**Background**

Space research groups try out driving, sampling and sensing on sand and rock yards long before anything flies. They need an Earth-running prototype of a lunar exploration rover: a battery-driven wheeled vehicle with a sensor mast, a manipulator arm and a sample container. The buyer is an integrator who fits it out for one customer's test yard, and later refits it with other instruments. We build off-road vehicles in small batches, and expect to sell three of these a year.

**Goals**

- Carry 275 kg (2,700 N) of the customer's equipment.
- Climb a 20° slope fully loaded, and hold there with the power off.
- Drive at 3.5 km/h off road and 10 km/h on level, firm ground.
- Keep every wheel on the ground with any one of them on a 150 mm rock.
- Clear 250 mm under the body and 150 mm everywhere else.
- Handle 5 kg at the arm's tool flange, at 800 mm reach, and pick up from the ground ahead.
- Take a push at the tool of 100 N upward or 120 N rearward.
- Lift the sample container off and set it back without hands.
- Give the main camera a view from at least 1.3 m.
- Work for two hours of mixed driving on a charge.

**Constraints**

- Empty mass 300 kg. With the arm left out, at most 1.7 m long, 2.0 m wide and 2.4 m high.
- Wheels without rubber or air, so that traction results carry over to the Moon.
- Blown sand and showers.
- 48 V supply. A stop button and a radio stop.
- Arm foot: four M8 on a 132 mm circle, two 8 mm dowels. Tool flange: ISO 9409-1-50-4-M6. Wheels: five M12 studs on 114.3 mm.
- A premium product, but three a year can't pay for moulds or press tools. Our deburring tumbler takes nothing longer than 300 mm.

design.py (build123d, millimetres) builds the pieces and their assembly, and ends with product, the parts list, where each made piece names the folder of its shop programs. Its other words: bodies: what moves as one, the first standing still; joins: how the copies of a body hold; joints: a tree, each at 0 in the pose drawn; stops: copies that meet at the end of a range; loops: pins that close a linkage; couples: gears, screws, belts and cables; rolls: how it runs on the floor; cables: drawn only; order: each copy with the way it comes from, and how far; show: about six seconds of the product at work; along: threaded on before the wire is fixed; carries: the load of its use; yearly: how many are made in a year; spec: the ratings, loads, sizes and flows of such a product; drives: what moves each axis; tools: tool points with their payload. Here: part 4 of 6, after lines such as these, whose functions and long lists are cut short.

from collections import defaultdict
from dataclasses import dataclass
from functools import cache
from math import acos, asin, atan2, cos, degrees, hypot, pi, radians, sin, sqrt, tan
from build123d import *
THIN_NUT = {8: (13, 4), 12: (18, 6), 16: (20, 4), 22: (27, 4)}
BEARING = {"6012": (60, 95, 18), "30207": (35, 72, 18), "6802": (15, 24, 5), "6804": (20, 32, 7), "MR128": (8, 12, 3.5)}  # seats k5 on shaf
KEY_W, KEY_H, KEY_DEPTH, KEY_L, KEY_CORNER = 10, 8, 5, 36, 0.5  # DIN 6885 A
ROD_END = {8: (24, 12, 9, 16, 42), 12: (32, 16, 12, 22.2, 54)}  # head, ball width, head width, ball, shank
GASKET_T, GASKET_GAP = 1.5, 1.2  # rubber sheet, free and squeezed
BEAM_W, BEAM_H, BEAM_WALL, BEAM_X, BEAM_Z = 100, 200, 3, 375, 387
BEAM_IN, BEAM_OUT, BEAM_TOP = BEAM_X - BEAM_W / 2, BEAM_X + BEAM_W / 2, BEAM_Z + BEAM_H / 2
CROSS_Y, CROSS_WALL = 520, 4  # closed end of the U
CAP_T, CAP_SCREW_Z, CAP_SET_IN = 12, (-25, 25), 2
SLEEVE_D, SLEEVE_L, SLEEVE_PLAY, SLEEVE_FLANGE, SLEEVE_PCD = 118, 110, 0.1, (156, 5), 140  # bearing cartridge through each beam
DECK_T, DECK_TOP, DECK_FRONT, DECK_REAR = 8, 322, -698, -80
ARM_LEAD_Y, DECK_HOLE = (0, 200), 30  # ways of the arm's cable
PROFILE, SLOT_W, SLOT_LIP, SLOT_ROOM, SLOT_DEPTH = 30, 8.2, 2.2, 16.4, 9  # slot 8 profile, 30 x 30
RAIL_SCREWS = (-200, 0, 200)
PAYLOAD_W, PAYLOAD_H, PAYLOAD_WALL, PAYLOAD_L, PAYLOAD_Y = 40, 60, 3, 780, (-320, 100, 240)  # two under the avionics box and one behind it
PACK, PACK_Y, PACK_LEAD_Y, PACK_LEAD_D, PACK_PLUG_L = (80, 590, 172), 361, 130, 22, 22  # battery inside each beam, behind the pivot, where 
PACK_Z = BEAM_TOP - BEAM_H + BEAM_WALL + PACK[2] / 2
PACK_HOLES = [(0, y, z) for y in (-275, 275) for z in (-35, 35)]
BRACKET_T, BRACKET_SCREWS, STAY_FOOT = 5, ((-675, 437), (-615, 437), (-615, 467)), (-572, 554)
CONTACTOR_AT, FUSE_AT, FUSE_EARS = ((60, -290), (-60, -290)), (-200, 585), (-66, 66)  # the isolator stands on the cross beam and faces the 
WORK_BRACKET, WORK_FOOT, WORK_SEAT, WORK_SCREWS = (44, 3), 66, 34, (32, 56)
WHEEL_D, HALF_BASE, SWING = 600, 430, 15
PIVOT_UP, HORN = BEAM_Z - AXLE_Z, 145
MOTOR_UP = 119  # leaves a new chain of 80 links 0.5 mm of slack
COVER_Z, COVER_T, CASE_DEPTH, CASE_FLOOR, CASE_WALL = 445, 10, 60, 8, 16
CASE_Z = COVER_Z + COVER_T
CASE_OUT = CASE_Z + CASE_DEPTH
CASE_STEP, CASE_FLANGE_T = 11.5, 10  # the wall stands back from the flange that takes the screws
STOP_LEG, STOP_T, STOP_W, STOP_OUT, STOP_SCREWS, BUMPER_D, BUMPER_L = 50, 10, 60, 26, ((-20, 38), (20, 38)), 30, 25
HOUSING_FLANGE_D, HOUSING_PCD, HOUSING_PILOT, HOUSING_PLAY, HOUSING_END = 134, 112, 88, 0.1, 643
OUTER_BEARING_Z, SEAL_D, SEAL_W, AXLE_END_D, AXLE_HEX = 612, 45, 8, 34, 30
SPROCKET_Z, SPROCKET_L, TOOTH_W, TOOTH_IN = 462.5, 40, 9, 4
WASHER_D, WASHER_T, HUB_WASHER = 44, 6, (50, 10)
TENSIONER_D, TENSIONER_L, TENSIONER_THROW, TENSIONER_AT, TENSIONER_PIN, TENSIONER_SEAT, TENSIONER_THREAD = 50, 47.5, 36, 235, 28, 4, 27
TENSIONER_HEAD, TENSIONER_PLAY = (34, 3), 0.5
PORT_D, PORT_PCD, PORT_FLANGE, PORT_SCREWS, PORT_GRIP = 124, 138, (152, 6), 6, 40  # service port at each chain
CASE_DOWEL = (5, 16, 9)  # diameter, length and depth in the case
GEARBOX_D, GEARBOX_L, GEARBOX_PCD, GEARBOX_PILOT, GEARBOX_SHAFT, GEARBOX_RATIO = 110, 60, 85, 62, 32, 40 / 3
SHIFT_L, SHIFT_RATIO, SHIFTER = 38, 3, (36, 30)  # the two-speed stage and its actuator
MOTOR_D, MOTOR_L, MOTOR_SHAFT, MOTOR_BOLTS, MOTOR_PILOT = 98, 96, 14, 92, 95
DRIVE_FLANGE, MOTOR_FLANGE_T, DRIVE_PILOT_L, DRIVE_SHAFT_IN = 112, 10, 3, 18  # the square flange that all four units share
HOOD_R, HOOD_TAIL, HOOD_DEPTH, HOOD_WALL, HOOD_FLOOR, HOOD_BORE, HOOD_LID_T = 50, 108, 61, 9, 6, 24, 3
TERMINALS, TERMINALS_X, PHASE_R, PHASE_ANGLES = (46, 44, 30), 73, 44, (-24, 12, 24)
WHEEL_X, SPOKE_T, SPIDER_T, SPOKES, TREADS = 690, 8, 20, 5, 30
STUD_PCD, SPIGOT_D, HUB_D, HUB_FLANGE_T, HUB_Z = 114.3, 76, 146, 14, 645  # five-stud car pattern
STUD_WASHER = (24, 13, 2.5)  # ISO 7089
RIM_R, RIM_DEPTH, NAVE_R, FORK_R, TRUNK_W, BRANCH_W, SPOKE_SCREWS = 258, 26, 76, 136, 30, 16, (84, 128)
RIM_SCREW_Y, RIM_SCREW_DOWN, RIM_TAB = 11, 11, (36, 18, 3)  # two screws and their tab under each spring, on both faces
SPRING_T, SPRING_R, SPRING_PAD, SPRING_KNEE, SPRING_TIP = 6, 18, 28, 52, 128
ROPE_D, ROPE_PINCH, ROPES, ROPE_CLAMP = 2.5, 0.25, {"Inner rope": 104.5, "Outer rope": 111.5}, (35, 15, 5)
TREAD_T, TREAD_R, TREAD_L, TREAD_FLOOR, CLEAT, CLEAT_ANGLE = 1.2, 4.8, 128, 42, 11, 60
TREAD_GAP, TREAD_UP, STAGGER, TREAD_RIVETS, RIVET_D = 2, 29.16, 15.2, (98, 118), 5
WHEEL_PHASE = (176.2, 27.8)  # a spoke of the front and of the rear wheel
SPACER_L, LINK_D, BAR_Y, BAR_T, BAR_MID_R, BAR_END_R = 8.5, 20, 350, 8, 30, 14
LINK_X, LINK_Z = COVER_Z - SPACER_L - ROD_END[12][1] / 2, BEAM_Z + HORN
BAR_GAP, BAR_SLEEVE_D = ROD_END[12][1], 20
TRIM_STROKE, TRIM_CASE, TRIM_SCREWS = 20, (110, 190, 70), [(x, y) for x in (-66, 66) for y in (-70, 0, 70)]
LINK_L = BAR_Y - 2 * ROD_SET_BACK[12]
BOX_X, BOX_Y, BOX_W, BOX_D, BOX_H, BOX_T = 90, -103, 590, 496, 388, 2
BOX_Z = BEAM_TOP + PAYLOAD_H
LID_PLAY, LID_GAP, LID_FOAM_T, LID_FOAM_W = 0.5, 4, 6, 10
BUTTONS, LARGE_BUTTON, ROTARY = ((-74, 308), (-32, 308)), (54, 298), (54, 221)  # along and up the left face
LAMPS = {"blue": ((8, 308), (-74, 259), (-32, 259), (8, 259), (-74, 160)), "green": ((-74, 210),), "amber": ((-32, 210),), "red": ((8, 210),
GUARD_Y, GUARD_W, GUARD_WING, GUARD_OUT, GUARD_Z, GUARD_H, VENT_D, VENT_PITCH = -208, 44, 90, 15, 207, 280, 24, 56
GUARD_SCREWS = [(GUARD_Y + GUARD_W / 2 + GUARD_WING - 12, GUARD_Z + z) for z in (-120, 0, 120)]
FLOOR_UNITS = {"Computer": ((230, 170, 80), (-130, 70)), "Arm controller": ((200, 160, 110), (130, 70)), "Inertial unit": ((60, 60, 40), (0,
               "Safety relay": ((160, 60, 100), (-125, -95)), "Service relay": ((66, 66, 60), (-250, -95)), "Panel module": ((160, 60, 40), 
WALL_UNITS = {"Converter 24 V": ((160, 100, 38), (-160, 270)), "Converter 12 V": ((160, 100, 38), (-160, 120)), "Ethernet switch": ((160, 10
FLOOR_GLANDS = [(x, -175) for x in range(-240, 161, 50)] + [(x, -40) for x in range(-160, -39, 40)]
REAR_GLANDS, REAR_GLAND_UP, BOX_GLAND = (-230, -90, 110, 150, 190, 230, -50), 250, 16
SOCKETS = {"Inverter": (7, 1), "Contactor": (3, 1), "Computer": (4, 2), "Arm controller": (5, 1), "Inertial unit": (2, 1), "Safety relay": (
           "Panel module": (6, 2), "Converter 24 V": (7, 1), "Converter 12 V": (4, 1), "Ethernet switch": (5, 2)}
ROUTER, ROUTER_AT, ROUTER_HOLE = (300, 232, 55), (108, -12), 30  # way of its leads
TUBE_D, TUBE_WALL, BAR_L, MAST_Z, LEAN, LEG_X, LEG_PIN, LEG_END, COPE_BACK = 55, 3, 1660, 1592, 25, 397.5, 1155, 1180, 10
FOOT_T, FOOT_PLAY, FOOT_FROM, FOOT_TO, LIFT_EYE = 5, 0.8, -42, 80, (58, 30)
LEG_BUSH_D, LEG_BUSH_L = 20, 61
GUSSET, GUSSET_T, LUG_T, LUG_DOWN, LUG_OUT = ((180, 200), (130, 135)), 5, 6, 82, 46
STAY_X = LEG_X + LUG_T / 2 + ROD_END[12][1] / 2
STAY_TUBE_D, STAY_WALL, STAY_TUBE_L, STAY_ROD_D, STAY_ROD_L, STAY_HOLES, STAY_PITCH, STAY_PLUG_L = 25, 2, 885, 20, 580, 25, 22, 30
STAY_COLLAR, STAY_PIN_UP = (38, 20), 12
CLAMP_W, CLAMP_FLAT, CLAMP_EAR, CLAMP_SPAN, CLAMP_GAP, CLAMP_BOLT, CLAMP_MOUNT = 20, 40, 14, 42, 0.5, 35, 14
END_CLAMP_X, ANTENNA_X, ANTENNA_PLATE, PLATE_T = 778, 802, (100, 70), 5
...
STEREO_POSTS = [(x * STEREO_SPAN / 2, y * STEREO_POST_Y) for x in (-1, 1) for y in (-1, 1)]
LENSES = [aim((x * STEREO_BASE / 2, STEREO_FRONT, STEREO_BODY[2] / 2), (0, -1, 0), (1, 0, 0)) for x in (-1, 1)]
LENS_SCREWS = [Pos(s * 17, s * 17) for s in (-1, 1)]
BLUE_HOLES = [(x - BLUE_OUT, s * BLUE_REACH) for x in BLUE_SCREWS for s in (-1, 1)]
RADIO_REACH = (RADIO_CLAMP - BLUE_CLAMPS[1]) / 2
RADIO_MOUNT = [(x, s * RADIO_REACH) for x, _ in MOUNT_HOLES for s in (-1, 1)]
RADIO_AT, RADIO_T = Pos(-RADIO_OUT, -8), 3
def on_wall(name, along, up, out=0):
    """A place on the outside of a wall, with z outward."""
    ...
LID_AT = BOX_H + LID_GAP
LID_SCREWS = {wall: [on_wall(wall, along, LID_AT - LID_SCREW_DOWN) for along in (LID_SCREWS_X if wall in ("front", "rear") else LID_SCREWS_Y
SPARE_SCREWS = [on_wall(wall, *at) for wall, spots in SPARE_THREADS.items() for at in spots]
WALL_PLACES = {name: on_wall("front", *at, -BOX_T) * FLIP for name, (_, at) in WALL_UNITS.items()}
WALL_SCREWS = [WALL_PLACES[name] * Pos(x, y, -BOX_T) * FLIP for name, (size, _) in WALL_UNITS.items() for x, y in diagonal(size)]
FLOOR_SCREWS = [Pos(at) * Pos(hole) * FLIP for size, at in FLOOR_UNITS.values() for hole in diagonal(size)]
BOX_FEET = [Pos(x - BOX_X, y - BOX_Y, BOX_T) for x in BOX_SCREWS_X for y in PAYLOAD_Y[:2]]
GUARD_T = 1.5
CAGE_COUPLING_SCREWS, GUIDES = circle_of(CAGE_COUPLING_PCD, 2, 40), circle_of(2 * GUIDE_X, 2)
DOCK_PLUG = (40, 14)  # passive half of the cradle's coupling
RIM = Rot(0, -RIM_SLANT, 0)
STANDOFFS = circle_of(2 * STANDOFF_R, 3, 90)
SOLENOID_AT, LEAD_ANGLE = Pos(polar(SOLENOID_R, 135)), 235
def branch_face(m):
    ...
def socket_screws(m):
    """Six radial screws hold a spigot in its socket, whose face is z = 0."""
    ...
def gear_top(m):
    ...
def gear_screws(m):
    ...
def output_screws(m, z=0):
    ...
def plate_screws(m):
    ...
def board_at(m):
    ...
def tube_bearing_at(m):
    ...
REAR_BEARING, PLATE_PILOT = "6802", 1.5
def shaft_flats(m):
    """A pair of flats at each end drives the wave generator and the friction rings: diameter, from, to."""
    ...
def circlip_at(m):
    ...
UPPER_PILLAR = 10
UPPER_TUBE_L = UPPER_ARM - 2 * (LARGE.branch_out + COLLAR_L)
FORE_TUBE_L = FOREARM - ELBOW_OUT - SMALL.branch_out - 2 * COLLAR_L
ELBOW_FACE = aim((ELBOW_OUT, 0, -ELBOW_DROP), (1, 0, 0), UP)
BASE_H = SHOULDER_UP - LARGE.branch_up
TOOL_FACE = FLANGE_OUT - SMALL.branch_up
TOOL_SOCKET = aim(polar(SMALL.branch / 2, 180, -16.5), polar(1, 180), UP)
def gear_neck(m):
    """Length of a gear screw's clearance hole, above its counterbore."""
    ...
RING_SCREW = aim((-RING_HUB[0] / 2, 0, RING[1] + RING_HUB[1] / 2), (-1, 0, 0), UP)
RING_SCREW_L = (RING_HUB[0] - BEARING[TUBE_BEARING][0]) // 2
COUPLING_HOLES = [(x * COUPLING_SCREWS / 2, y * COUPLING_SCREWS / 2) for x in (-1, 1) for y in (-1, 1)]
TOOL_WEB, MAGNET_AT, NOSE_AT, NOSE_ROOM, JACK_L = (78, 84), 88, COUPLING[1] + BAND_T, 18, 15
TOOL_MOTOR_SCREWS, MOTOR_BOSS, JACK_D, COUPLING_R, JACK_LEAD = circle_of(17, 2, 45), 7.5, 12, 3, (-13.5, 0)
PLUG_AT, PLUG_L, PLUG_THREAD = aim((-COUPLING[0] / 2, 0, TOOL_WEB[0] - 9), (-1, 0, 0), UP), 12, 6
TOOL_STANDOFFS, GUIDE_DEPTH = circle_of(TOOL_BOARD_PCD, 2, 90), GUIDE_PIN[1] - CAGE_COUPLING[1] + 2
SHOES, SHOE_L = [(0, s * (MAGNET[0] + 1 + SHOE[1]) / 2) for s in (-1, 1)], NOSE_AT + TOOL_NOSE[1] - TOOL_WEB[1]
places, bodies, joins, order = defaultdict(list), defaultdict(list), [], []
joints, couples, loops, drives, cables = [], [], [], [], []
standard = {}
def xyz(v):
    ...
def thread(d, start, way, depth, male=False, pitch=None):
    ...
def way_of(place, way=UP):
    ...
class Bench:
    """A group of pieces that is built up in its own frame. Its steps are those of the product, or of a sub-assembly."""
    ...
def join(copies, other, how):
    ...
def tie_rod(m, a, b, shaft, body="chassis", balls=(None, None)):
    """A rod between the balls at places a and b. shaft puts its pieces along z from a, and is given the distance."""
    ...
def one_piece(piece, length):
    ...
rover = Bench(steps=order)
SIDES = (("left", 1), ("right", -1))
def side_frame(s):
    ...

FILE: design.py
def fit_batteries():
    for side, s in SIDES:
        pack, wall = Pos(s * (BEAM_IN + BEAM_WALL), PACK_Y, PACK_Z) * Rot(0, 90 - 90 * s, 0), lambda y, z: aim((s * BEAM_IN, PACK_Y + y, PACK_Z + z), (-s, 0, 0))
        rover.put("Battery", pack, (0, 1, 0), PACK[1] + 60)
        rover.screws("Button", 6, 12, [wall(y, z) for _, y, z in PACK_HOLES])
        rover.each("Battery plug", [wall(*PACK_SOCKET[1:])])
        for y, out in zip(CAP_SCREW_Y, (-1, 1)):
            rover.put("Beam cap", aim((s * BEAM_X, y - out * CAP_T / 2, BEAM_Z), (0, out, 0), (1, 0, 0)), (0, out, 0))
        rover.screws("Button", 5, 12, [aim((s * BEAM_X + out * BEAM_W / 2, y, BEAM_Z + z), (out, 0, 0)) for out in (-1, 1) for y in CAP_SCREW_Y for z in CAP_SCREW_Z])
        rover.put("Stay bracket", aim((s * (BEAM_OUT + BRACKET_T / 2) - BRACKET_T / 2, 0, 0), (1, 0, 0), (0, 1, 0)), (s, 0, 0))
        rover.screws("Button", 6, 16, [aim((s * (BEAM_OUT + BRACKET_T), y, z), (s, 0, 0)) for y, z in BRACKET_SCREWS])


def fit_deck():
    g = Bench(Pos(0, 0, DECK_TOP - DECK_T))
    g.put("Deck")
    g.each("Grommet", [ARM_SEAT * Pos(0, y) for y in ARM_LEAD_Y])
    rail = Bench(g.frame * Pos(0, RAIL_Y, 0))
    rail.put("Deck rail", Pos(0, 0, -PROFILE / 2) * Rot(0, 90, 0))
    for x in RAIL_SCREWS:
        rail.put("Slot nut", Pos(x, 0, -SLOT_LIP), (1, 0, 0), BEAM_IN - x + 15)
    g.fit("deck rail", rail, DOWN, 20)
    g.screws("Button", 6, 16, [Pos(x, RAIL_Y, DECK_T) for x in RAIL_SCREWS])
    for piece, size, at in DECK_UNITS:
        g.put(piece, at * Pos(0, 0, DECK_T))
    g.screws("Button", 5, 16, [at * Pos(hole) * FLIP for _, size, at in DECK_UNITS for hole in diagonal(size)])
    for x, y in POSTS:
        g.put("Deck post", Pos(x, y, DECK_T))
    g.screws("Button", 8, 25, [Pos(x, y) * FLIP for x, y in POSTS])
    rover.fit("deck", g, (0, -1, 0), 700)
    rover.screws("Button", 6, 20, [Pos(x, y, DECK_TOP) for x, y in DECK_SCREWS])
    rover.screws("Cap", 8, 20, [Pos(*RAIL_POST, BEAM_TOP + PAYLOAD_WALL)], PAYLOAD_H + 21)
    for (side, _), at in zip(SIDES, WORK_BRACKETS):
        g = Bench(Pos(0, 0, DECK_TOP) * at)
        g.put("Camera bracket")
        g.each("Workspace camera", [WORK_CAMERA_SEAT])
        g.screws("Button", 5, 12, [WORK_CAMERA_SEAT * Pos(x, y, -WORK_BRACKET[1]) * FLIP for x, y in diagonal(WORK_CAMERA)])
        rover.fit(f"{side} workspace camera", g, UP, 40)
        rover.at(g.frame).screws("Button", 5, 10, [Pos(0, y, WORK_BRACKET[1]) for y in WORK_SCREWS])
    rover.put("Fuse box", Pos(*FUSE_AT, BEAM_TOP))
    rover.screws("Button", 6, 16, [Pos(x, CROSS_Y + y, BEAM_TOP + 5) for x, y in FUSE_SCREWS])


def wheel_name(side, s, x):
    return f"{side} {'rear' if s * x > 0 else 'front'} wheel"


def wheel_turn(s, x):
    return Rot(0, 0, WHEEL_PHASE[s * x > 0])


def key(g, d, z):
    g.put("Key", Pos(d / 2 - KEY_DEPTH, 0, z), (1, 0, 0), 12)


def end_washer(g, z, way):
    face = Pos(0, 0, z) * (FLIP if way == DOWN else Location())
    g.put("End washer", face, way)
    g.screws("Sunk", 8, 25, [face * Pos(0, 0, WASHER_T)])


def build_axle(rocker, wheel, frame, turn):
    """The bearing housing with its axle, seal and hub."""
    g = Bench(frame, rocker)
    spin = g.at(turn, wheel)
    housing, axle = g.put("Axle housing"), f"Axle-{len(places['Axle']) + 1}"
    for z, way in ((INNER_BEARING_Z, DOWN), (OUTER_BEARING_Z, UP)):
        inner, outer = g.bearing("30207", Pos(0, 0, z), wheel, rocker, way, 40)
        join(outer, housing, "press")
        join(inner, axle, "press")
    join(g.put("Shaft seal", Pos(0, 0, HOUSING_END - SEAL_W - 2)), housing, "press")
    spin.put("Axle", travel=200)
    hub = Bench(spin.frame, wheel)
    hub.put("Hub")
    hub.screws("Hex", 12, 70, [at * Pos(0, 0, WHEEL_FACE - HUB_FLANGE_T) * FLIP for at in STUDS])
    g.fit(f"{wheel} hub", hub, UP, 60)
    spin.put("Hub washer", Pos(0, 0, WHEEL_X))
    spin.screws("Sunk", 12, 35, [Pos(0, 0, WHEEL_X + HUB_WASHER[1])])
    return g


def build_tensioner(wheel, rocker, frame):
    """The lid of a service port with its roller; frame lies on the case's inner face."""
    g = Bench(frame, rocker)
    g.put("Port lid")
    roller = Bench(frame * Pos(TENSIONER_THROW, 0), rocker)
    roller.put("Tensioner pin", Pos(0, 0, TENSIONER_SEAT))
    roller.put("Tensioner", Pos(0, 0, -TENSIONER_L - TENSIONER_PLAY / 2), UP, TENSIONER_L + 10)
    g.fit(f"{wheel} roller", roller, DOWN, 20)
    g.screws("Sunk", 12, 35, [Pos(TENSIONER_THROW, 0, PORT_T)])
    return g


def build_drive(side, s, g):
    """Gearbox, brake, two-speed stage, motor and encoder; g stands on the case's outer face."""
    out, middle, rotor = f"{side} drive", f"{side} brake shaft", f"{side} rotor"
    _, carrier, sun = g.unit([("Gearbox", None), ("Gearbox output", out), ("Gearbox input", middle)], travel=70)
    g.screws("Sunk", 8, 20, [at * Pos(0, 0, -CASE_FLOOR) * FLIP for at in circle_of(GEARBOX_PCD, 4, 45)])
    _, disc = g.unit([("Brake", None), ("Brake disc", middle)], Pos(0, 0, GEARBOX_L))
    _, stage_out, stage_in = g.unit([("Shift gearbox", None), ("Shift output", middle), ("Shift input", rotor)], Pos(0, 0, SHIFT_Z), travel=60)
    stator, shaft = g.unit([("Motor", None), ("Motor rotor", rotor)], Pos(0, 0, MOTOR_Z))
    join([sun, disc], stage_out, "press")  # all three are keyed, in the units' own clamping hubs
    join(stage_in, shaft, "press")
    g.screws("Cap", 8, 90, [at * Pos(0, 0, MOTOR_Z + MOTOR_FLANGE_T) for at in MOTOR_SCREWS])
    hood = g.at(Pos(0, 0, MOTOR_Z + MOTOR_L))
    hood.put("Motor hood", travel=60)
    hood.screws("Cap", 5, 16, [at * Pos(0, 0, HOOD_FLOOR) for at in HOOD_FEET])
    hood.put("Motor encoder", Pos(0, 0, HOOD_FLOOR), travel=70)
    hood.screws("Cap", 3, 8, [at * Pos(0, 0, HOOD_FLOOR + 3) for at in ENCODER_SCREWS])
    hood.put("Terminal block", Pos(TERMINALS_X, 0, HOOD_FLOOR), travel=70)
    hood.screws("Button", 5, 16, [at * FLIP for at in TERMINAL_SCREWS])
    for m, at in HOOD_GLAND_AT.items():
        hood.each(f"Gland M{m}", [at])
    hood.put("Hood gasket", Pos(0, 0, HOOD_DEPTH))
    hood.put("Hood lid", Pos(0, 0, HOOD_DEPTH + GASKET_GAP))
    hood.screws("Button", 4, 12, [Pos(x, y, HOOD_DEPTH + GASKET_GAP + HOOD_LID_T) for x, y in HOOD_SCREWS])
    for body in (out, middle, rotor):
        g.hinge(body, g.body, body, axis=(0, 0, s))
    couples.append({"follows": middle, "drive": out, "ratio": GEARBOX_RATIO, "between": [sun, carrier], "unit": True})
    couples.append({"follows": rotor, "drive": middle, "ratio": SHIFT_RATIO, "between": [stage_in, stage_out], "unit": True})
    # 1.5 kW at 3000 rpm is 4.8 N m; the rating is at the gearbox's output, ahead of the 15:32 chains, and the inverter limits the peak.
    # It is drawn in low gear, 40:1 and 4 km/h. The actuator shifts at rest, with the brakes closed, to 13.3:1, which gives 12 km/h and 58 N m;
    # the computer allows that only while the inertial unit reads under 5 degrees.
    # The two 16 N m brakes give 3030 N at the ground in either gear and between them: the laden rover pulls 2560 N on 25 degrees.
    # That is 0.55 of its weight on that slope; with its centre of gravity 385 behind the front axle and 545 high, the rear wheels lift at 0.70.
    drives.append({"joint": out, "by": [stator, shaft], "rated": 175, "peak": 260, "speed": 450, "brake": True})

def fit_rocker(side, s):
    rocker, drive = f"{side} rocker", f"{side} drive"
    g = Bench(side_frame(s), rocker)
    case = g.put("Rocker case", Pos(0, 0, CASE_Z))
    join(g.each("Dowel 5x16", [Pos(x, y, CASE_Z + CASE_DOWEL[2]) * FLIP for x, y in CASE_DOWELS]), case, "press")
    for x, _ in AXLES:
        wheel = wheel_name(side, s, x)
        g.fit(f"{wheel} axle", build_axle(rocker, wheel, g.frame * Pos(x, 0), wheel_turn(s, x)), UP, 70)
    g.screws("Sunk", 8, 20, [at * Pos(0, 0, INNER_BEARING_Z) * FLIP for at in HOUSING_SCREWS])
    build_drive(side, s, g.at(Pos(*MOTOR_AT, CASE_OUT)))
    shaft = g.at(Pos(MOTOR_AT), drive)
    key(shaft, GEARBOX_SHAFT, SPROCKET_KEY_Z)
    pinion = shaft.put("Drive sprocket", Pos(0, 0, SPROCKET_Z), DOWN, 50)
    end_washer(shaft, SPROCKET_Z, DOWN)
    for (x, _), z, port_ in zip(AXLES, CHAIN_Z, PORTS):
        wheel = wheel_name(side, s, x)
        axle = g.at(Pos(x, 0) * wheel_turn(s, x), wheel)
        axle.put("Axle spacer", Pos(0, 0, SPROCKET_Z + SPROCKET_L), DOWN, 50)
        sprocket = axle.put("Wheel sprocket", Pos(0, 0, SPROCKET_Z + SPROCKET_L) * FLIP if x > 0 else Pos(0, 0, SPROCKET_Z), DOWN, 50)
        end_washer(axle, SPROCKET_Z, DOWN)
        chain = g.put("Chain", Pos(*MOTOR_AT, z) * Rot(0, 0, degrees(atan2(-MOTOR_UP, x))), travel=0, in_place="threaded")
        g.put("Port gasket", port_ * Pos(0, 0, CASE_OUT))
        g.fit(f"{wheel} tensioner", build_tensioner(wheel, rocker, g.frame * port_ * Pos(0, 0, INNER_BEARING_Z)), UP, CASE_DEPTH + 5)
        g.screws("Button", 6, 16, [port_ * at for at in circle_of(PORT_PCD, PORT_SCREWS, z=INNER_BEARING_Z + PORT_T)])
        g.hinge(wheel, rocker, wheel, (x, 0, WHEEL_X), (0, 0, s))
        couples.append({"follows": wheel, "drive": drive, "between": [sprocket, pinion], "belt": chain})
    g.put("Case cord", Pos(0, 0, CASE_Z), DOWN, 10)
    cover = Bench(g.frame, rocker)
    cover.put("Rocker cover", Pos(0, 0, COVER_Z))
    pivot = cover.put("Pivot shaft", Pos(0, PIVOT_UP), DOWN)
    cover.screws("Sunk", 8, 20, [Pos(0, PIVOT_UP, CASE_Z) * at for at in PIVOT_SCREWS])
    for stop in STOPS:
        angle = cover.at(stop * Pos(0, 0, COVER_Z) * Rot(-90, 0, 0))
        angle.put("Stop bracket", way=(0, 1, 0))
        angle.screws("Button", 8, 20, [aim((x, STOP_T, z), (0, 1, 0)) for x, z in STOP_SCREWS])
        angle.put("Bumper", Pos(0, STOP_OUT, STOP_T))
        angle.screws("Sunk", 8, 20, [Pos(0, STOP_OUT) * FLIP])

    seat, sleeve = rover.at(side_frame(s) * Pos(0, PIVOT_UP)), f"Pivot sleeve-{1 if s > 0 else 2}"

    def press_bearing(z, way):
        inner, outer = seat.bearing("6012", Pos(0, 0, z), rocker, "chassis", way, 25)
        join(outer, sleeve, "press")
        join(inner, pivot, "press")

    press_bearing(SLEEVE_Z, DOWN)
    seat.put("Pivot spacer", Pos(0, 0, PIVOT_SPACER_Z), UP, SLEEVE_L, rocker)
    press_bearing(PIVOT_SPACER_Z + PIVOT_SPACER_L, UP)
    seat.fit(f"{rocker} cover", cover, UP, 150)  # against a tube on the inboard inner ring, which backs the other through the spacer
    seat.put("Pivot nut", Pos(0, 0, SLEEVE_Z) * FLIP, DOWN, 20, rocker)
    join(seat.put("Sensor magnet", Pos(0, 0, PIVOT_END), DOWN, 20, rocker), pivot, "glue")
    seat.put("Rocker sensor", Pos(0, 0, SLEEVE_Z) * FLIP, DOWN, 30)
    seat.screws("Cap", 4, 12, [at * FLIP for at in circle_of(SENSOR_PCD, 2, z=SLEEVE_Z - 4)])
    outside = rover.at(g.frame, rocker)
    outside.fit(rocker, g, UP, 30)
    outside.screws("Cap", 6, CASE_FLANGE_T + COVER_T, [Pos(x, y, CASE_Z + CASE_FLANGE_T) for x, y in cover_screws()], CASE_DEPTH + COVER_T + 1)
    # The whole swing is there with the trim at its middle. The right rocker follows by the linkage, to buffers of its own at the same angles
    rover.hinge(rocker, "chassis", rocker, (s * BEAM_X, 0, BEAM_Z), (1, 0, 0), **({"range": [-SWING, SWING], "after": {"pitch trim": 0}} if s > 0 else {}))


def fit_differential():
    """A bar across the closed end of the U couples the rockers; an actuator shifts its pin to trim the pitch."""
    top = rover.at(Pos(0, CROSS_Y, BEAM_TOP))
    case, slide = top.unit([("Trim actuator", None), ("Trim slide", "trim slide")])
    top.screws("Cap", 6, 20, [Pos(x, y, 8) for x, y in TRIM_SCREWS])
    joints.append({"name": "pitch trim", "type": "slide", "on": "chassis", "moves": "trim slide", "at": [0, BAR_Y, LINK_Z], "axis": [0, 1, 0], "range": [-TRIM_STROKE, TRIM_STROKE]})
    # It carries the chassis' pitching moment: 2 kN empty, 8 kN with the full payload on a 25 degree slope.
    drives.append({"joint": "pitch trim", "by": [case, slide], "rated": 10000, "peak": 12000, "speed": 3, "brake": True})
    bar, half = rover.at(Pos(0, BAR_Y, LINK_Z), "differential"), BAR_GAP / 2

    def bolt(x):
        bar.put("Lock nut M12", Pos(x, 0, -half - BAR_T) * FLIP, (0, -1, 0))
        bar.screws("Cap", 12, 50, [Pos(x, 0, half + BAR_T)])

    bar.put("Bar sleeve", Pos(0, 0, -half))
    bar.put("Differential bar", Pos(0, 0, -half - BAR_T), travel=0, path=[[0, -56, 0], [0, 0, 100]])
    bar.put("Differential bar", Pos(0, 0, half))
    bolt(0)
    bar.hinge("differential", "trim slide", "differential")
    for side, s in SIDES:
        rocker, link = f"{side} rocker", f"{side} link"
        horn, end = aim((s * LINK_X, 0, LINK_Z), (-s, 0, 0)), Pos(s * LINK_X, BAR_Y, LINK_Z)
        order.append({"group": link, "steps": tie_rod(12, horn, end, one_piece("Link rod", LINK_L), link, (rocker, "differential"))[0].steps})
        order.append({"put": [f"@{link}"], "path": [[0, -40, 0], [0, 0, 100]]})
        on_horn = rover.at(horn, rocker)
        on_horn.put("Rod spacer", Pos(0, 0, -half - SPACER_L), way_of(horn.inverse()))
        on_horn.screws("Cap", 12, 50, [Pos(0, 0, half)])
        on_horn.nuts(12, [Pos(0, 0, -half - SPACER_L - COVER_T) * FLIP], 22)
        bolt(s * LINK_X)
        joints.append({"name": link, "type": "ball", "on": rocker, "moves": link, "at": xyz(horn.position), "axis": [0, 1, 0]})
        loops.append({"between": [link, "differential"], "type": "ball", "at": xyz(end.position), "axis": [0, 0, 1]})


tyres = {}


def fit_wheel(side, s, x):
    wheel = wheel_name(side, s, x)
    g = Bench(side_frame(s) * Pos(x, 0, WHEEL_X) * wheel_turn(s, x), wheel)
    face = SPIDER_T / 2 + SPOKE_T
    g.put("Wheel spider")
    for way in (UP, DOWN):
        g.put("Spoke plate", Pos(way * (face - SPOKE_T / 2)), way)
    g.screws("Button", 6, 45, [at * Pos(0, 0, face) for at in SPOKE_HOLES])
    g.nuts(6, [at * Pos(0, 0, -face) * FLIP for at in SPOKE_HOLES])
    for at in ANCHORS:
        g.put("Spring anchor", at, way_of(at, Vector(1, 0, 0)), RIM_DEPTH)
    for turn in (Location(), FLIP):
        g.each("Rim tab", [at * turn * Pos(0, 0, face) for at in ANCHORS])
        g.screws("Button", 6, 20, [at * turn * Pos(0, 0, face + RIM_TAB[2]) for at in RIM_HOLES])
    springs = g.each("Tread spring", RIM_FLATS)
    g.screws("Cap", 8, 25, [flat * Pos(0, 0, SPRING_T) for flat in RIM_FLATS])
    seats = [flat * Rot(0, 0, a) * TREAD_SEAT for flat in RIM_FLATS for a in (0, 180)]
    tyres[wheel] = g.each("Tread plate", seats)
    rows = [RIM_FLATS[0] * Rot(0, 0, a) * RIM_FLATS[0].inverse() for a in (0, 180)]
    ropes = [[g.put(name, row, travel=0, in_place="wound") for name in ROPES] for row in rows]
    clamps = g.each("Rope clamp", [seat * Pos(0, 0, -SPRING_T) for seat in seats], 32, back=True, aside=(80, 0, 0))
    rivets = g.each("Tread rivet", [seat * Pos(along, 0, TREAD_T) for seat in seats for along in TREAD_RIVETS], RIVET_GRIP + 5)
    for k, rivet in enumerate(rivets):
        joins.extend([rivet, sheet, "stake"] for sheet in (tyres[wheel][k // 2], springs[k // 4], clamps[k // 2]))
    hub = rover.at(g.frame, wheel)
    hub.fit(wheel, g, UP, 330)
    hub.each("Washer M12", [at * Pos(0, 0, face) for at in STUDS], 25)
    hub.nuts(12, [at * Pos(0, 0, face + STUD_WASHER[2]) for at in STUDS], 22)


def panel_nuts(g, m, spots, pitch=1):
    standard[piece := f"Panel nut M{m}"] = {"bought": f"panel nut M{m}x{pitch}", "grams": 1 + m // 4, "finish": "zinc steel", "threads": [thread(m, (0, 0, 0), UP, THIN_NUT[m][1], pitch=pitch)]}
    g.each(piece, spots, 40)


def fit_avionics():
    g = Bench(Pos(BOX_X, BOX_Y, BOX_Z))
    behind = lambda at: at * Pos(0, 0, -BOX_T) * FLIP
    floor = g.put("Box floor")
    wall = g.put("Box wall", way=(0, -1, 0), travel=BOX_D + 10)
    join(wall, floor, "weld")
    for name, spots in (*LID_SCREWS.items(), ("left", [on_wall("left", *at) for at in GUARD_SCREWS] + SPARE_SCREWS)):
        join(g.each("Clinch nut", [behind(at) for at in spots]), floor if name == "rear" else wall, "press")
    glands = [Pos(at) * FLIP for at in FLOOR_GLANDS] + [on_wall("rear", x, REAR_GLAND_UP) for x in REAR_GLANDS]
    g.each(f"Gland M{BOX_GLAND}", glands)
    panel_nuts(g, BOX_GLAND, [behind(at) for at in glands], 1.5)
    g.each("Green button", [on_wall("left", *at) for at in BUTTONS], 40)
    g.unit([("Switch body", None), ("Main button", None)], on_wall("left", *LARGE_BUTTON), (1, 0, 0))
    g.unit([("Rotary body", None), ("Rotary knob", None)], on_wall("left", *ROTARY), (1, 0, 0))
    panel_nuts(g, 22, [behind(on_wall("left", *at)) for at in (*BUTTONS, LARGE_BUTTON, ROTARY)])
    for colour, spots in LAMPS.items():
        g.each(f"{colour.title()} lamp", [on_wall("left", *at) for at in spots], 30)
    panel_nuts(g, 8, [behind(on_wall("left", *at)) for spots in LAMPS.values() for at in spots])
    join(g.each("Vent filter", [on_wall("left", GUARD_Y, GUARD_Z)]), wall, "glue")
    g.each("Vent guard", [on_wall("left", GUARD_Y, GUARD_Z)])
    g.screws("Button", 4, 8, [on_wall("left", *at, GUARD_T) for at in GUARD_SCREWS] + SPARE_SCREWS)
    for name, (_, at) in FLOOR_UNITS.items():
        g.put(name, Pos(*at, BOX_T), travel=BOX_H + 10)
    g.screws("Button", 5, 12, FLOOR_SCREWS)
    for name, at in sorted(WALL_PLACES.items(), key=lambda item: item[1].position.Z):
        g.put(name, at, travel=0, path=[[0, 10, 0], [0, 0, BOX_H]])
    g.screws("Button", 5, 12, WALL_SCREWS)
    rover.fit("avionics box", g, UP, 100)
    box = rover.at(g.frame)
    box.screws("Button", 6, 12, BOX_FEET)
    lid = Bench(g.frame)
    join(lid.put("Box lid"), lid.put("Lid foam", Pos(0, 0, LID_AT - LID_FOAM_T), DOWN), "glue")
    lid.put("Router gasket", Pos(*ROUTER_AT, LID_AT + BOX_T))
    lid.put("Router", Pos(*ROUTER_AT, LID_AT + BOX_T + GASKET_GAP))
    lid.screws("Button", 5, 12, [Pos(ROUTER_AT) * Pos(x, y, LID_AT) * FLIP for x, y in diagonal(ROUTER)])
    rover.fit("lid", lid, UP, 60)
    box.screws("Button", 4, 8, [at * Pos(0, 0, BOX_T + LID_PLAY) for some in LID_SCREWS.values() for at in some])


def fit_cage():
    x, y, _ = CAGE_AT
    g = Bench(Pos(x, y, BEAM_TOP))
    g.put("Cradle plate")
    dock = g.put("Dock", Pos(0, 0, CRADLE_T))
    g.screws("Button", 5, 16, [at * FLIP for at in circle_of(DOCK_PCD, 2, 90)])
    rover.fit("cradle", g, UP, 60)
    rover.screws("Button", 6, 16, [Pos(*at, BEAM_TOP + CRADLE_T) for at in CRADLE_SCREWS])
    rover.screws("Button", 8, 25, [Pos(CRADLE_POST_X, y, BEAM_TOP + CRADLE_T)])
    g, bottom = Bench(Pos(CAGE_AT) * Rot(0, 0, CAGE_TURN)), -POLE_UP - POLE_H
    rings = [g.put("Pole ring", Pos(0, 0, bottom))]
    ribs = [g.put("Cage rib", Rot(90, 0, 0), (1, 0, 0))]
    rings += [g.put(piece, Pos(0, 0, z), (-1, 0, 0), 200) for piece, z in (("Cage tray", -TRAY_DOWN), ("Middle hoop", 0), ("Upper hoop", UPPER_HOOP_UP))]
    rings.append(g.put("Pole ring", Pos(0, 0, POLE_UP), (-1, 0, 0), 200))
    ribs += [g.put("Cage rib", Rot(0, 0, a) * Rot(90, 0, 0), polar(1, a), 110) for a in range(360 // CAGE_RIBS, 360, 360 // CAGE_RIBS)]
    for each in rings:
        join(ribs, each, "weld")
    foot, head = g.at(Pos(0, 0, bottom)), g.at(Pos(0, 0, POLE_UP))
    join(foot.put("Pole disc", way=DOWN), rings[0], "weld")
    join(head.put("Pole disc"), rings[-1], "weld")
    plug = foot.put("Dock plug", way=DOWN)
    foot.put("Stud M8x30", Pos(0, 0, 30 - DOCK_PLUG[1]), DOWN)
    foot.nuts(8, [Pos(0, 0, CAGE_T)])
    half, t = Bench(head.frame * Pos(0, 0, CAGE_T)), CAGE_COUPLING[1]
    face = half.put("Cage coupling")
    join(half.each("Dowel 6x32", GUIDES), face, "press")
    half.put("Contact plug", Pos(0, 0, t))
    g.fit("cage coupling", half, UP, 30)
    head.screws("Sunk", 5, 25, [at * Pos(0, 0, CAGE_T + t) for at in CAGE_COUPLING_SCREWS])
    head.nuts(5, [Pos(at.position) * FLIP for at in CAGE_COUPLING_SCREWS], 40, aside=polar(2 * CAGE_R, 135))  # between two ribs
    rover.fit("cage", g, UP, 40)
    join(plug, dock, "magnet")


def on_bar(x, tilt=0):
    """A place on the crossbar's axis: x rearward, z up."""
    return Pos(x, 0, MAST_Z) * Rot(tilt, 0, 0) * Rot(0, 0, 90)


def clamp(at, tube, path=None):
    """Two halves, screwed shut round a tube; gives a bench on the upper flat."""
    g, turned = rover.at(at), Rot(0, 180, 0)
    halves = [g.put("Clamp half", travel=32)]
    halves.append(g.put("Clamp half", turned, DOWN, 0, path=[xyz(way_of(at, move)) for move in path]) if path else g.put("Clamp half", turned, DOWN, 32))
    g.screws("Cap", 6, 25, [half * Pos(CLAMP_BOLT, 0, CLAMP_EAR) for half in (Location(), turned)])
    join(halves, tube, "clamp")
    return g.at(Pos(0, 0, CLAMP_FLAT))


def mount_screws(g, t, length):
    g.screws("Cap", 5, length, [Pos(x, y, t) for x, y in MOUNT_HOLES], 3 * length)


def dome_camera(g):
    g.unit([("Dome camera", None), ("Dome bubble", None)])


def stay_shaft(g, span):
    mouth, pin = STAY_TUBE_AT + STAY_TUBE_L, STAY_TUBE_AT + STAY_PINS[0]
    tube = g.put("Stay tube", Pos(0, 0, STAY_TUBE_AT))
    join([g.put("Stay plug", Pos(0, 0, STAY_TUBE_AT), DOWN), g.put("Stay collar", Pos(0, 0, mouth))], tube, "weld")
    g.put("Stay rod", Pos(0, 0, STAY_ROD_AT), travel=STAY_ROD_L)
    g.screws("Cap", 5, 45, [aim((STAY_COLLAR[0] / 2, 0, pin), (1, 0, 0))])
    g.nuts(5, [aim((-STAY_COLLAR[0] / 2, 0, pin), (-1, 0, 0))])
    return STAY_TUBE_AT - 4, STAY_ROD_AT + STAY_ROD_L


def fit_mast():
    g = Bench(MAST)
    bar, legs = g.put("Crossbar", Rot(0, 90, 0)), {}
    for side, s in SIDES:
        legs[s] = g.put("Mast leg", Pos(s * LEG_X, 0), DOWN)
        join([bar, g.put("Leg bush", aim((s * LEG_X, 0, -LEG_PIN), (1, 0, 0)), (s, 0, 0), LEG_BUSH_L + 5)], legs[s], "weld")
        brace = g.put("Gusset", aim((s * (LEG_X - TUBE_D / 2), 0, -TUBE_D / 2), (0, -s, 0), (s, 0, 0)), (-s, 0, -1))
        join([bar, legs[s]], brace, "weld")
        join(g.put("Stay lug", aim((s * LEG_X, 0, -LUG_DOWN), (1, 0, 0), (0, -1, 0)), (0, -1, 0)), legs[s], "weld")
    join(g.each("Tube plug", [aim((s * BAR_L / 2, 0, 0), (s, 0, 0)) for _, s in SIDES]), bar, "press")  # drawn with their ribs squeezed flat
    rover.fit("mast", g, way_of(MAST), 150)
    half = ROD_END[12][1] / 2
    for side, s in SIDES:
        pin = rover.at(aim((s * LEG_X, LEG_FOOT.Y, LEG_FOOT.Z), (-s, 0, 0)))
        pin.screws("Cap", 12, 90, [Pos(0, 0, FOOT_IN + FOOT_T)])
        pin.nuts(12, [Pos(0, 0, -FOOT_IN - FOOT_T) * FLIP], 22)
        top, foot = (aim((s * STAY_X, y, z), (s, 0, 0)) for y, z in ((STAY_TOP.Y, STAY_TOP.Z), STAY_FOOT))
        stay, _ = tie_rod(12, top, foot, stay_shaft)
        rover.at(foot).put("Rod spacer", Pos(0, 0, half + SPACER_L) * FLIP, DOWN)
        rover.fit(f"{side} stay", stay, (top.position - foot.position).cross(Vector(-1, 0, 0)), 80)
        for at, length, head, nut in ((top, 40, half, -half - LUG_T), (foot, 45, half + SPACER_L + BRACKET_T, -half)):
            rover.at(at).screws("Cap", 12, length, [Pos(0, 0, head)])
            rover.at(at).nuts(12, [Pos(0, 0, nut) * FLIP])
    return bar, legs


def fit_bar_ends(bar):
    """An antenna above each end of the crossbar, and a drive camera below."""
    for side, s in SIDES:
        clamp(on_bar(s * END_CLAMP_X), bar)
        end = Pos(s * ANTENNA_X, 0, MAST_Z) * Rot(0, 0, 90 - 90 * s)
        below = rover.at(end * FLIP * Pos(0, 0, CLAMP_FLAT))
        below.put("Dome plate")
        below.screws("Sunk", 5, 12, [Pos(x, y, PLATE_T) for x, y in END_MOUNT])
        dome_camera(below.at(Pos(0, 0, PLATE_T)))
        below.screws("Cap", 5, 14, [Pos(at) * FLIP for at in DOME_SCREWS])
        g = Bench(end * Pos(0, 0, CLAMP_FLAT))
        g.put("Antenna plate")
        g.put("Lower post", Pos(0, 0, PLATE_T))
        g.screws("Cap", 8, 20, [FLIP])
        rover.fit(f"{side} antenna post", g, UP, 40)
        above, joint = rover.at(g.frame), PLATE_T + POST_LOW[1]
        above.screws("Cap", 5, 12, [Pos(x, y, PLATE_T) for x, y in END_MOUNT])
        above.put("Stud M8x30", Pos(0, 0, joint + 15))
        post = above.put("Upper post", Pos(0, 0, joint))
        join(rover.put("Post strap", end * Pos(0, 0, POST_STRAP) * Rot(0, 0, 180), travel=0, in_place="wound"), post, "tie")  # hook and loop
        above.put("Antenna stud", Pos(0, 0, joint + POST_HIGH[1]))
        above.unit([("Antenna base", None), ("Antenna radome", None)], Pos(0, 0, joint + POST_HIGH[1]))


def fit_boom(bar, legs):
    for _, s in SIDES:
        clamp(on_bar(s * BOOM_CLAMP_X), bar)
    g = Bench(Pos(0, 0, BOOM_Z))
    boom, world = g.put("Boom"), Bench(steps=g.steps)
    join(world.each("Strut ear", [strut_ear_at(s) for _, s in SIDES]), boom, "weld")
    g.each("Dome plate", [NOSE])
    dome_camera(g.at(NOSE * Pos(0, 0, PLATE_T)))
    g.screws("Button", 5, 16, [NOSE * Pos(x, y, -BOOM_T) * FLIP for x, y in DOME_SCREWS])
    g.put("Junction box", Pos(0, JUNCTION_Y, BOOM_T), travel=60)
    g.screws("Button", 5, 12, [Pos(x, JUNCTION_Y + y) * FLIP for x, y in diagonal(JUNCTION)])
    ptz = g.at(Pos(0, PTZ_Y) * FLIP)
    case, _, yoke, head = ptz.unit([("Science camera", None), ("Science bubble", None), ("Science yoke", "camera yoke"), ("Science head", "camera head")])
    g.screws("Button", 5, 12, [Pos(x, PTZ_Y + y, BOOM_T) for x, y in PTZ_SCREWS])
    g.unit([(piece, None) for piece in ("Lidar pedestal", "Lidar", "Lidar head", "Lidar aerial")], Pos(0, 0, BOOM_T), travel=80)
    g.screws("Button", 6, 12, [Pos(at) * FLIP for at in LIDAR_SCREWS])
    ptz.hinge("camera pan", "chassis", "camera yoke", (0, 0, 45))
    ptz.hinge("camera tilt", "camera yoke", "camera head", (0, 0, PTZ_DROP), (1, 0, 0), range=[-30, 60])
    drives.extend({"joint": joint, "by": by, "rated": 0.4, "peak": 0.8, "speed": 100} for joint, by in (("camera pan", [case, yoke]), ("camera tilt", [yoke, head])))
    rover.fit("boom", g, UP, 180)
    rover.screws("Button", 5, 10, [Pos(x, y, BOOM_Z + BOOM_T) for x, y in BOOM_MOUNT])
    half = ROD_END[8][1] / 2
    for side, s in SIDES:
        flat = clamp(strut_clamp_at(s), legs[s])
        flat.put("Strut plate")
        if s > 0:
            flat.put("Stop plate", Pos(0, 0, PLATE_T))
        mount_screws(flat, *((PLATE_T + STOP_PLATE_T, 16) if s > 0 else (PLATE_T, 12)))
        a, b = strut_balls(s)
        order.append({"group": f"{side} strut", "steps": tie_rod(8, a, b, one_piece("Strut", STRUT_L))[0].steps})
        order.append({"put": [f"@{side} strut"], "path": [xyz((way_of(a) + way_of(b)).normalized() * 30), [-s * 60, -20, -120], [0, -400, 0]]})
        for ball, t in ((a, EAR_T), (b, PLATE_T)):
            rover.at(ball).screws("Cap", 8, 30, [Pos(0, 0, half)])
            rover.put("Lock nut M8", ball * Pos(0, 0, -half - t) * FLIP, travel=0, path=[xyz(way_of(ball, DOWN * (32 - 2 * half - t))), *([[0, 0, -16], [s * 20, -100, -50]] if ball is a else [[-s * 100, 0, 0]])])
        if s > 0:
            flat.unit([("Stop shroud", None), ("Stop button", None)], Pos(*STOP_EYE, PLATE_T + STOP_PLATE_T))
            panel_nuts(flat, 22, [Pos(*STOP_EYE, PLATE_T) * FLIP])


STEREO = Pos(STEREO_X, 0, MAST_Z) * Rot(STEREO_TILT, 0, 0) * Pos(0, 0, CLAMP_FLAT + PLATE_T + STEREO_POST[1])


def fit_stereo(bar):
    for s in (-1, 1):
        # The inner clamp's lower half slides in from beside the leg, above the gusset.
        flat = clamp(on_bar(STEREO_X + s * STEREO_SPAN / 2, STEREO_TILT), bar, [(0, -65, 0), (0, 0, -32), (-100, 0, 0)] if s < 0 else None)
        g = Bench(flat.frame)
        g.put("Stereo foot")
        g.each("Stereo post", [Pos(x * STEREO_POST_Y, 0, PLATE_T) for x in (-1, 1)])
        g.screws("Cap", 6, 16, [Pos(x * STEREO_POST_Y, 0) * FLIP for x in (-1, 1)])
        rover.fit(f"stereo foot {s + 2}", g, way_of(flat.frame), 30)
        mount_screws(flat, PLATE_T, 12)
    g = Bench(STEREO)
    g.put("Stereo housing")
    g.each("Stereo camera", LENSES, 50)
    g.each("Tapping screw 2.9x9.5", [lens * at * Pos(0, 0, 2) for lens in LENSES for at in LENS_SCREWS])
    rover.fit("stereo bar", g, way_of(STEREO), 30)
    rover.at(STEREO).screws("Button", 6, 20, [Pos(x, y, STEREO_EAR_T) for x, y in STEREO_POSTS])


def fit_whip(bar):
    flat = clamp(on_bar(WHIP_X), bar)
    flat.put("Whip aerial")
    mount_screws(flat, 3, 12)


BLUE_AT = on_leg(1, sum(BLUE_CLAMPS) / 2) * Pos(BLUE_OUT, 0, CLAMP_FLAT + BLUE_STAND_OFF)
RADIO_FRAME = on_leg(1, RADIO_CLAMP - RADIO_REACH) * Rot(0, 180, 0) * Pos(0, 0, CLAMP_FLAT)


def fit_leg_units(leg):
    for down in BLUE_CLAMPS:
        flat = clamp(on_leg(1, down), leg)
        flat.put("Computer bracket", travel=20)
        mount_screws(flat, BLUE_STAND_OFF - 8, 30)
    clamp(on_leg(1, RADIO_CLAMP), leg)
    g = Bench(RADIO_FRAME)
    g.put("Radio plate")
    g.put("Radio", RADIO_AT * Pos(0, 0, RADIO_T))
    g.screws("Button", 5, 12, [RADIO_AT * Pos(at) * FLIP for at in diagonal(RADIO)])
    rover.fit("radio", g, way_of(RADIO_FRAME), 30)
    rover.at(RADIO_FRAME).screws("Button", 5, 10, [Pos(x, y, RADIO_T) for x, y in RADIO_MOUNT])
    blue = rover.at(BLUE_AT)
    blue.put("Vision computer", way=(1, 0, 0), travel=120)
    blue.screws("Cap", 5, 14, [Pos(x, y, 4) for x, y in BLUE_HOLES])


def round_bar(x, around=BAR_CABLE):
    """A place on the crossbar's axis, whose x points that far round from the rear, upward."""
    return aim((x, 0, MAST_Z), (1, 0, 0), (0, cos(radians(around)), sin(radians(around))))


def round_leg(s, down, around=LEG_CABLE):
    """A place on a leg's axis, whose x points that far round from the rear, outward."""
    return MAST * Pos(s * LEG_X, 0, -down) * Rot(0, 0, 90 - s * around)

def fit_straps(bar, legs):
    straps = [(round_leg(1, RADIO_STRAP, 180), legs[1])]
    for _, s in SIDES:
        straps += [(round_bar(s * x), bar) for x in STRAPS_BAR] + [(round_leg(s, down), legs[s]) for down in STRAPS_LEG]
    for at, tube in straps:
        join(rover.put("Cable strap", at, travel=0, in_place="wound"), tube, "tie")  # hook and loop


# ---- The arm's frames. In all up to WRIST, y is the axis of the shoulder, the elbow and the first wrist joint.
Q = ARM_POSE
TURRET = Pos(ARM_AT) * Rot(0, 0, Q[0])
UPPER = TURRET * Pos(0, 0, SHOULDER_UP) * Rot(0, Q[1], 0)
FORE = UPPER * Pos(0, 0, UPPER_ARM) * Rot(0, Q[2], 0)
WRIST = FORE * Pos(0, WRIST_OFFSET, FOREARM) * Rot(0, Q[3], 0)
HAND = WRIST * Pos(0, 0, WRIST_STEP) * Rot(0, 0, Q[4])
OUTWARD, INWARD = (0, 1, 0), (0, -1, 0)
HOUSINGS = [TURRET * aim((0, 0, BASE_H), UP, OUTWARD), UPPER * aim((0, LARGE.branch_out, 0), OUTWARD, UP), UPPER * aim((0, LARGE.branch_out, UPPER_ARM), OUTWARD, DOWN),
            FORE * aim((0, WRIST_OFFSET - SMALL.branch_out, FOREARM), INWARD, DOWN), WRIST * aim((0, 0, SMALL.branch_up), DOWN, INWARD), HAND * aim((0, SMALL.branch_up, 0), INWARD, DOWN)]
OUTPUTS = [Pos(ARM_AT) * Pos(0, 0, BASE_H), HOUSINGS[0] * branch_face(LARGE), FORE * aim((0, LARGE.branch_out, 0), OUTWARD, UP),
           HOUSINGS[4] * branch_face(SMALL), HOUSINGS[5] * branch_face(SMALL), HAND * Rot(0, Q[5], 0) * aim((0, SMALL.branch_up, 0), INWARD, UP)]
TOOL = OUTPUTS[5] * Pos(0, 0, -TOOL_FACE) * FLIP
LINKS = ("chassis", "shoulder", "upper arm", "forearm", "wrist 1", "wrist 2", "tool")
AXES = ("base", "shoulder", "elbow", "wrist 1", "wrist 2", "wrist 3")
MODULES = (LARGE, LARGE, LARGE, SMALL, SMALL, SMALL)


def carriers(k):
    """The links that carry joint k's housing and its output."""
    return (LINKS[k + 1], LINKS[k]) if k < 2 else (LINKS[k], LINKS[k + 1])


def build_module(k):
    m, (held, driven), rotor = MODULES[k], carriers(k), f"{AXES[k]} rotor"
    g = Bench(HOUSINGS[k], held)
    spin, out, top = g.at(body=rotor), Bench(OUTPUTS[k], driven, g.steps), m.plate_up + PLATE_THICK
    case = g.put(f"{m.name} housing")
    front, seat = g.bearing(m.bearing, Pos(0, 0, m.web_up - BEARING[m.bearing][2]), rotor, held, UP, m.cap_up)
    join(seat, case, "press")
    stator = g.put(f"{m.name} stator", travel=m.cap_up)
    join(stator, case, "glue")
    core = Bench(g.frame, rotor)
    shaft, magnets = core.put(f"{m.name} shaft"), core.put(f"{m.name} rotor", travel=70)
    join(magnets, shaft, "glue")
    g.fit(rotor, core, UP, m.cap_up)
    rear, _ = g.bearing(REAR_BEARING, Pos(0, 0, m.plate_up - PLATE_PILOT), rotor, held, UP, 60)
    join([front, rear], shaft, "press")
    g.put(f"{m.name} plate", Pos(0, 0, m.plate_up), travel=60)
    g.screws("Cap", m.screw, 2 * m.screw + 4, [at * Pos(0, 0, top) for at in plate_screws(m)])
    g.put("Solenoid", SOLENOID_AT * Pos(0, 0, top), travel=50)
    z = shaft_flats(m)[1][1]
    for piece, t in (("Friction ring", FRICTION_RING[1]), (f"{m.name} brake spring", BRAKE_SPRING[2]), ("Friction ring", FRICTION_RING[1]), ("Brake star", STAR_T), ("Friction ring", FRICTION_RING[1])):
        spin.put(piece, Pos(0, 0, z))
        z += t
    join(spin.put("Circlip", Pos(0, 0, circlip_at(m))), shaft, "snap")
    join(spin.put("Motor ring", Pos(0, 0, board_at(m) - RING_GAP - RING[1])), shaft, "press")
    g.each("Lower pillar", [at * Pos(0, 0, top) for at in STANDOFFS], 50)
    g.put("Driver board", Pos(0, 0, board_at(m)))
    g.each("Upper pillar", [at * Pos(0, 0, board_at(m) + BOARD_T) for at in STANDOFFS], 30)
    _, cup, wave = g.move([g.name(f"{m.name} gear", Location()), out.name(f"{m.name} gear output", Location()), spin.name(f"{m.name} wave generator", Location())], DOWN, 45)
    join(wave, shaft, "glue")  # the flats carry the torque; retaining compound takes up their play
    g.screws("Cap", m.screw, m.gear_screw, [Pos(0, 0, gear_top(m) - gear_neck(m)) * at for at in gear_screws(m)])
    hub = Bench(out.frame, driven)
    flange, tube = hub.put(f"{m.name} flange"), hub.put(f"{m.name} wire tube")
    join(tube, flange, "glue")
    join(hub.put(f"{m.name} seam ring", travel=m.cap_up), flange, "press")
    g.fit(f"{AXES[k]} output", hub, DOWN, m.cap_up)
    out.screws("Cap", m.screw, 2 * m.screw + 4, [at * FLIP for at in output_screws(m)])
    inner, outer = g.bearing(TUBE_BEARING, Pos(0, 0, tube_bearing_at(m)), driven, rotor, UP, 20)  # through the board's hole, by a flat drift on both rings
    join(inner, tube, "press")
    join(outer, shaft, "press")
    encoder = g.at(Pos(0, 0, board_at(m) + BOARD_T + RING_GAP), driven)
    encoder.put("Output ring")
    encoder.screws("Set", 3, RING_SCREW_L, [RING_SCREW])
    join(g.put(f"{m.name} foam", Pos(0, 0, m.rim_up) * RIM, travel=60), case, "glue")
    g.put(f"{m.name} cap")
    g.screws("Cap", 3, 8, [at * Pos(0, 0, board_at(m) + BOARD_T + UPPER_PILLAR + 3) for at in STANDOFFS])
    sense = 1 if k < 3 else -1
    g.hinge(AXES[k], LINKS[k], LINKS[k + 1], axis=(0, 0, sense), range=[-360 - Q[k], 360 - Q[k]])
    g.hinge(rotor, held, rotor, (0, 0, m.web_up), (0, 0, sense))
    couples.append({"follows": rotor, "drive": AXES[k], "ratio": ARM_RATIO if k < 2 else -ARM_RATIO, "between": [wave, cup], "unit": True})
    drives.append({"joint": AXES[k], "by": [stator, magnets], "rated": m.torque[0], "peak": m.torque[1], "speed": 180, "brake": True})
    return g


def fasten(g, m, face, link, travel=40):
    Bench(face, link, g.steps).screws("Sunk", m.screw, 2 * m.screw + 4, socket_screws(m), travel)


def build_tube(m, piece, length, face, link):
    g = Bench(face, link)
    tube = g.put(piece, Pos(0, 0, COLLAR_L))
    join(g.each(f"{m.name} collar", [Location(), Pos(0, 0, length + 2 * COLLAR_L) * FLIP], 45, back=True), tube, "glue")
    return g


def build_coupling():
    g = Bench(TOOL * Pos(0, 0, ADAPTER[1] + TOOL_DISC[1]), "tool")
    g.put("Coupling body")
    motor, shaft = g.unit([("Magnet motor", None), ("Magnet shaft", "tool magnet")], Pos(0, 0, TOOL_WEB[0]), DOWN, 110)
    g.screws("Cap", 3, 10, [at * Pos(0, 0, TOOL_WEB[1]) for at in TOOL_MOTOR_SCREWS])
    join(g.put("Switch magnet", Pos(0, 0, MAGNET_AT), travel=50, body="tool magnet"), shaft, "glue")
    shoes = g.each("Pole shoe", [Pos(x, y, TOOL_WEB[1]) for x, y in SHOES], 40)
    g.put("Coupling band", Pos(0, 0, COUPLING[1]))
    nose = Pos(0, 0, NOSE_AT)
    tip = g.put("Coupling nose", nose)
    join([*shoes, g.put("Coupling jack", nose)], tip, "glue")
    g.screws("Cap", 4, 35, [nose * Pos(x, y, TOOL_NOSE[1] - 7) for x, y in COUPLING_HOLES])
    lid = Bench(g.frame, "tool")
    lid.put("Tool disc", Pos(0, 0, -TOOL_DISC[1]))
    lid.each("Upper pillar", TOOL_STANDOFFS)
    lid.put("Tool board", Pos(0, 0, UPPER_PILLAR))
    lid.screws("Cap", 3, 8, [at * Pos(0, 0, UPPER_PILLAR + BOARD_T) for at in TOOL_STANDOFFS])
    g.fit("tool board", lid, DOWN, 40)
    g.screws("Sunk", 4, 20, [Pos(x, y, -TOOL_DISC[1]) * FLIP for x, y in COUPLING_HOLES])
    g.hinge("tool magnet", "tool", "tool magnet", (0, 0, TOOL_WEB[0]), range=[0, 90])
    drives.append({"joint": "tool magnet", "by": [motor, shaft], "rated": 0.5, "peak": 1, "speed": 180})
    return g


def fit_arm():
    base = rover.at(Pos(ARM_AT))
    seat = base.put("Arm base")
    join(base.each("Dowel 8x16", circle_of(BASE_PCD, 2, z=-7)), seat, "press")
    base.screws("Cap", 8, 30, circle_of(BASE_PCD, 4, 45, BASE_FOOT_T))
    base.nuts(8, [at * FLIP for at in circle_of(BASE_PCD, 4, 45, -DECK_T)])
    g = Bench()
    branches = [HOUSINGS[k] * branch_face(MODULES[k]) for k in range(6)]
    g.fit("base joint", build_module(0), UP, 30)
    g.fit("shoulder joint", build_module(1), way_of(OUTPUTS[1]), 30)
    fasten(g, LARGE, OUTPUTS[1], "shoulder")
    g.fit("upper tube", build_tube(LARGE, "Upper tube", UPPER_TUBE_L, branches[1], "upper arm"), way_of(branches[1]), 30)
    g.fit("elbow joint", build_module(2), way_of(branches[1]), 30)
    for k in (1, 2):
        fasten(g, LARGE, branches[k], "upper arm")
    Bench(OUTPUTS[2], "forearm", g.steps).put("Elbow", way=DOWN, travel=30)
    fasten(g, LARGE, OUTPUTS[2], "forearm")
    crook = OUTPUTS[2] * ELBOW_FACE
    g.fit("forearm tube", build_tube(SMALL, "Forearm tube", FORE_TUBE_L, crook, "forearm"), way_of(crook), 30)
    fasten(g, SMALL, crook, "forearm")
    for k in (3, 4, 5):
        g.fit(f"{AXES[k]} joint", build_module(k), way_of(branches[k], DOWN), 30)
        fasten(g, SMALL, branches[k], LINKS[k])
    end = Bench(OUTPUTS[5], "tool", g.steps)
    flange = end.put("Tool flange", way=DOWN)
    fasten(g, SMALL, OUTPUTS[5], "tool")
    end.each("Wrist socket", [TOOL_SOCKET])
    tool = Bench(TOOL, "tool", g.steps)
    tool.put("Tool adapter")
    join(tool.put("Dowel 6x14", Pos(TOOL_PCD / 2, 0, -6)), flange, "press")
    tool.screws("Cap", 6, 16, circle_of(TOOL_PCD, 4, 45, ADAPTER[1] - 7))
    coupling = build_coupling()
    tool.fit("coupling", coupling, UP, 30)
    tool.screws("Cap", 4, 16, circle_of(TOOL_BOLTS, 4, z=ADAPTER[1] + TOOL_DISC[1] - 5))
    Bench(coupling.frame, "tool", g.steps).each("Coupling plug", [PLUG_AT])
    rover.fit("arm", g, UP, 200)
    fasten(rover, LARGE, OUTPUTS[0], "chassis", 65)


POWER, SIGNAL, DATA = "black rubber", "#8a8680 rubber", "#d8c020 rubber"
UNIT_SIZES = {name: size for name, size, _ in DECK_UNITS} | {name: size for name, (size, _) in (FLOOR_UNITS | WALL_UNITS).items()}
SIDE_PORTS = {"Fuse box": FUSE_PORTS, "Workspace camera": [CAMERA_PORT]}
BOX = Pos(BOX_X, BOX_Y, BOX_Z)
FLOOR_PORTS = [BOX * Pos(at) for at in FLOOR_GLANDS]
REAR_PORTS = [BOX * on_wall("rear", x, REAR_GLAND_UP) for x in REAR_GLANDS]


def port(name, k, copy=0):
    return places[name][copy] * (SIDE_PORTS.get(name) or sockets(UNIT_SIZES[name], *SOCKETS[name]))[k]


def spot(place, *at):
    return (place * Pos(*at)).position


def off(place, z):
    return spot(place, 0, 0, z)


def level(place, z):
    """The point at that height above or below a place."""
    return Vector(place.position.X, place.position.Y, z)


def bent(*corners, r=80):
    """Points and headings along straight runs, with the corners rounded as widely as there is room for."""
    corners = [Vector(c) for c in corners]
    runs = [(b - a).normalized() for a, b in zip(corners, corners[1:])]
    need = [0] + [tan(radians(u.get_angle(v)) / 2) for u, v in zip(runs, runs[1:])] + [0]
    room = [(b - a).length / max(p + q, 1e-9) for a, b, p, q in zip(corners, corners[1:], need, need[1:])]
    points = [(corners[0], runs[0])]
    for k, corner in enumerate(corners[1:-1], 1):
        back = need[k] * min(r, room[k - 1], room[k])
        points += [(corner - runs[k - 1] * back, runs[k - 1]), (corner + runs[k] * back, runs[k])]
    return points + [(corners[-1], runs[-1])]


def cable(d, finish, *items):
    """items: a body's name, for all that follows it; a point with its heading; or a point that the cable just hangs through."""
    body, points = "chassis", []
    for item in items:
        if isinstance(item, str):
            body = item
            continue
        at, way = (Vector(item[0]), Vector(item[1])) if isinstance(item, tuple) else (item, None)
        if not points or (at - points[-1][1]).length > 0.5:
            points.append([body, at, way])
    for before, here, after in zip(points, points[1:], points[2:]):
        if here[2] is None:
            here[2] = (here[1] - before[1]).normalized() + (after[1] - here[1]).normalized()
    cables.append({"d": d, "finish": finish, "through": [[body, xyz(at), xyz(way.normalized())] for body, at, way in points]})


def leave(place):
    return place.position, way_of(place)


def reach(place):
    return place.position, way_of(place, DOWN)


def patch(d, finish, a, b, out, *via, back=None):
    """A lead from one socket to another."""
    cable(d, finish, *bent(a.position, off(a, out), *via, off(b, back or out), b.position))


def drop(d, finish, a, out, gland, over, under, b, *via):
    """From a socket in the avionics box through its floor, to a socket on the deck."""
    rise = off(a, out) if out else level(a, over)
    cable(d, finish, *bent(a.position, rise, level(FLOOR_PORTS[gland], over), level(FLOOR_PORTS[gland], under), *via, level(b, under), b.position))
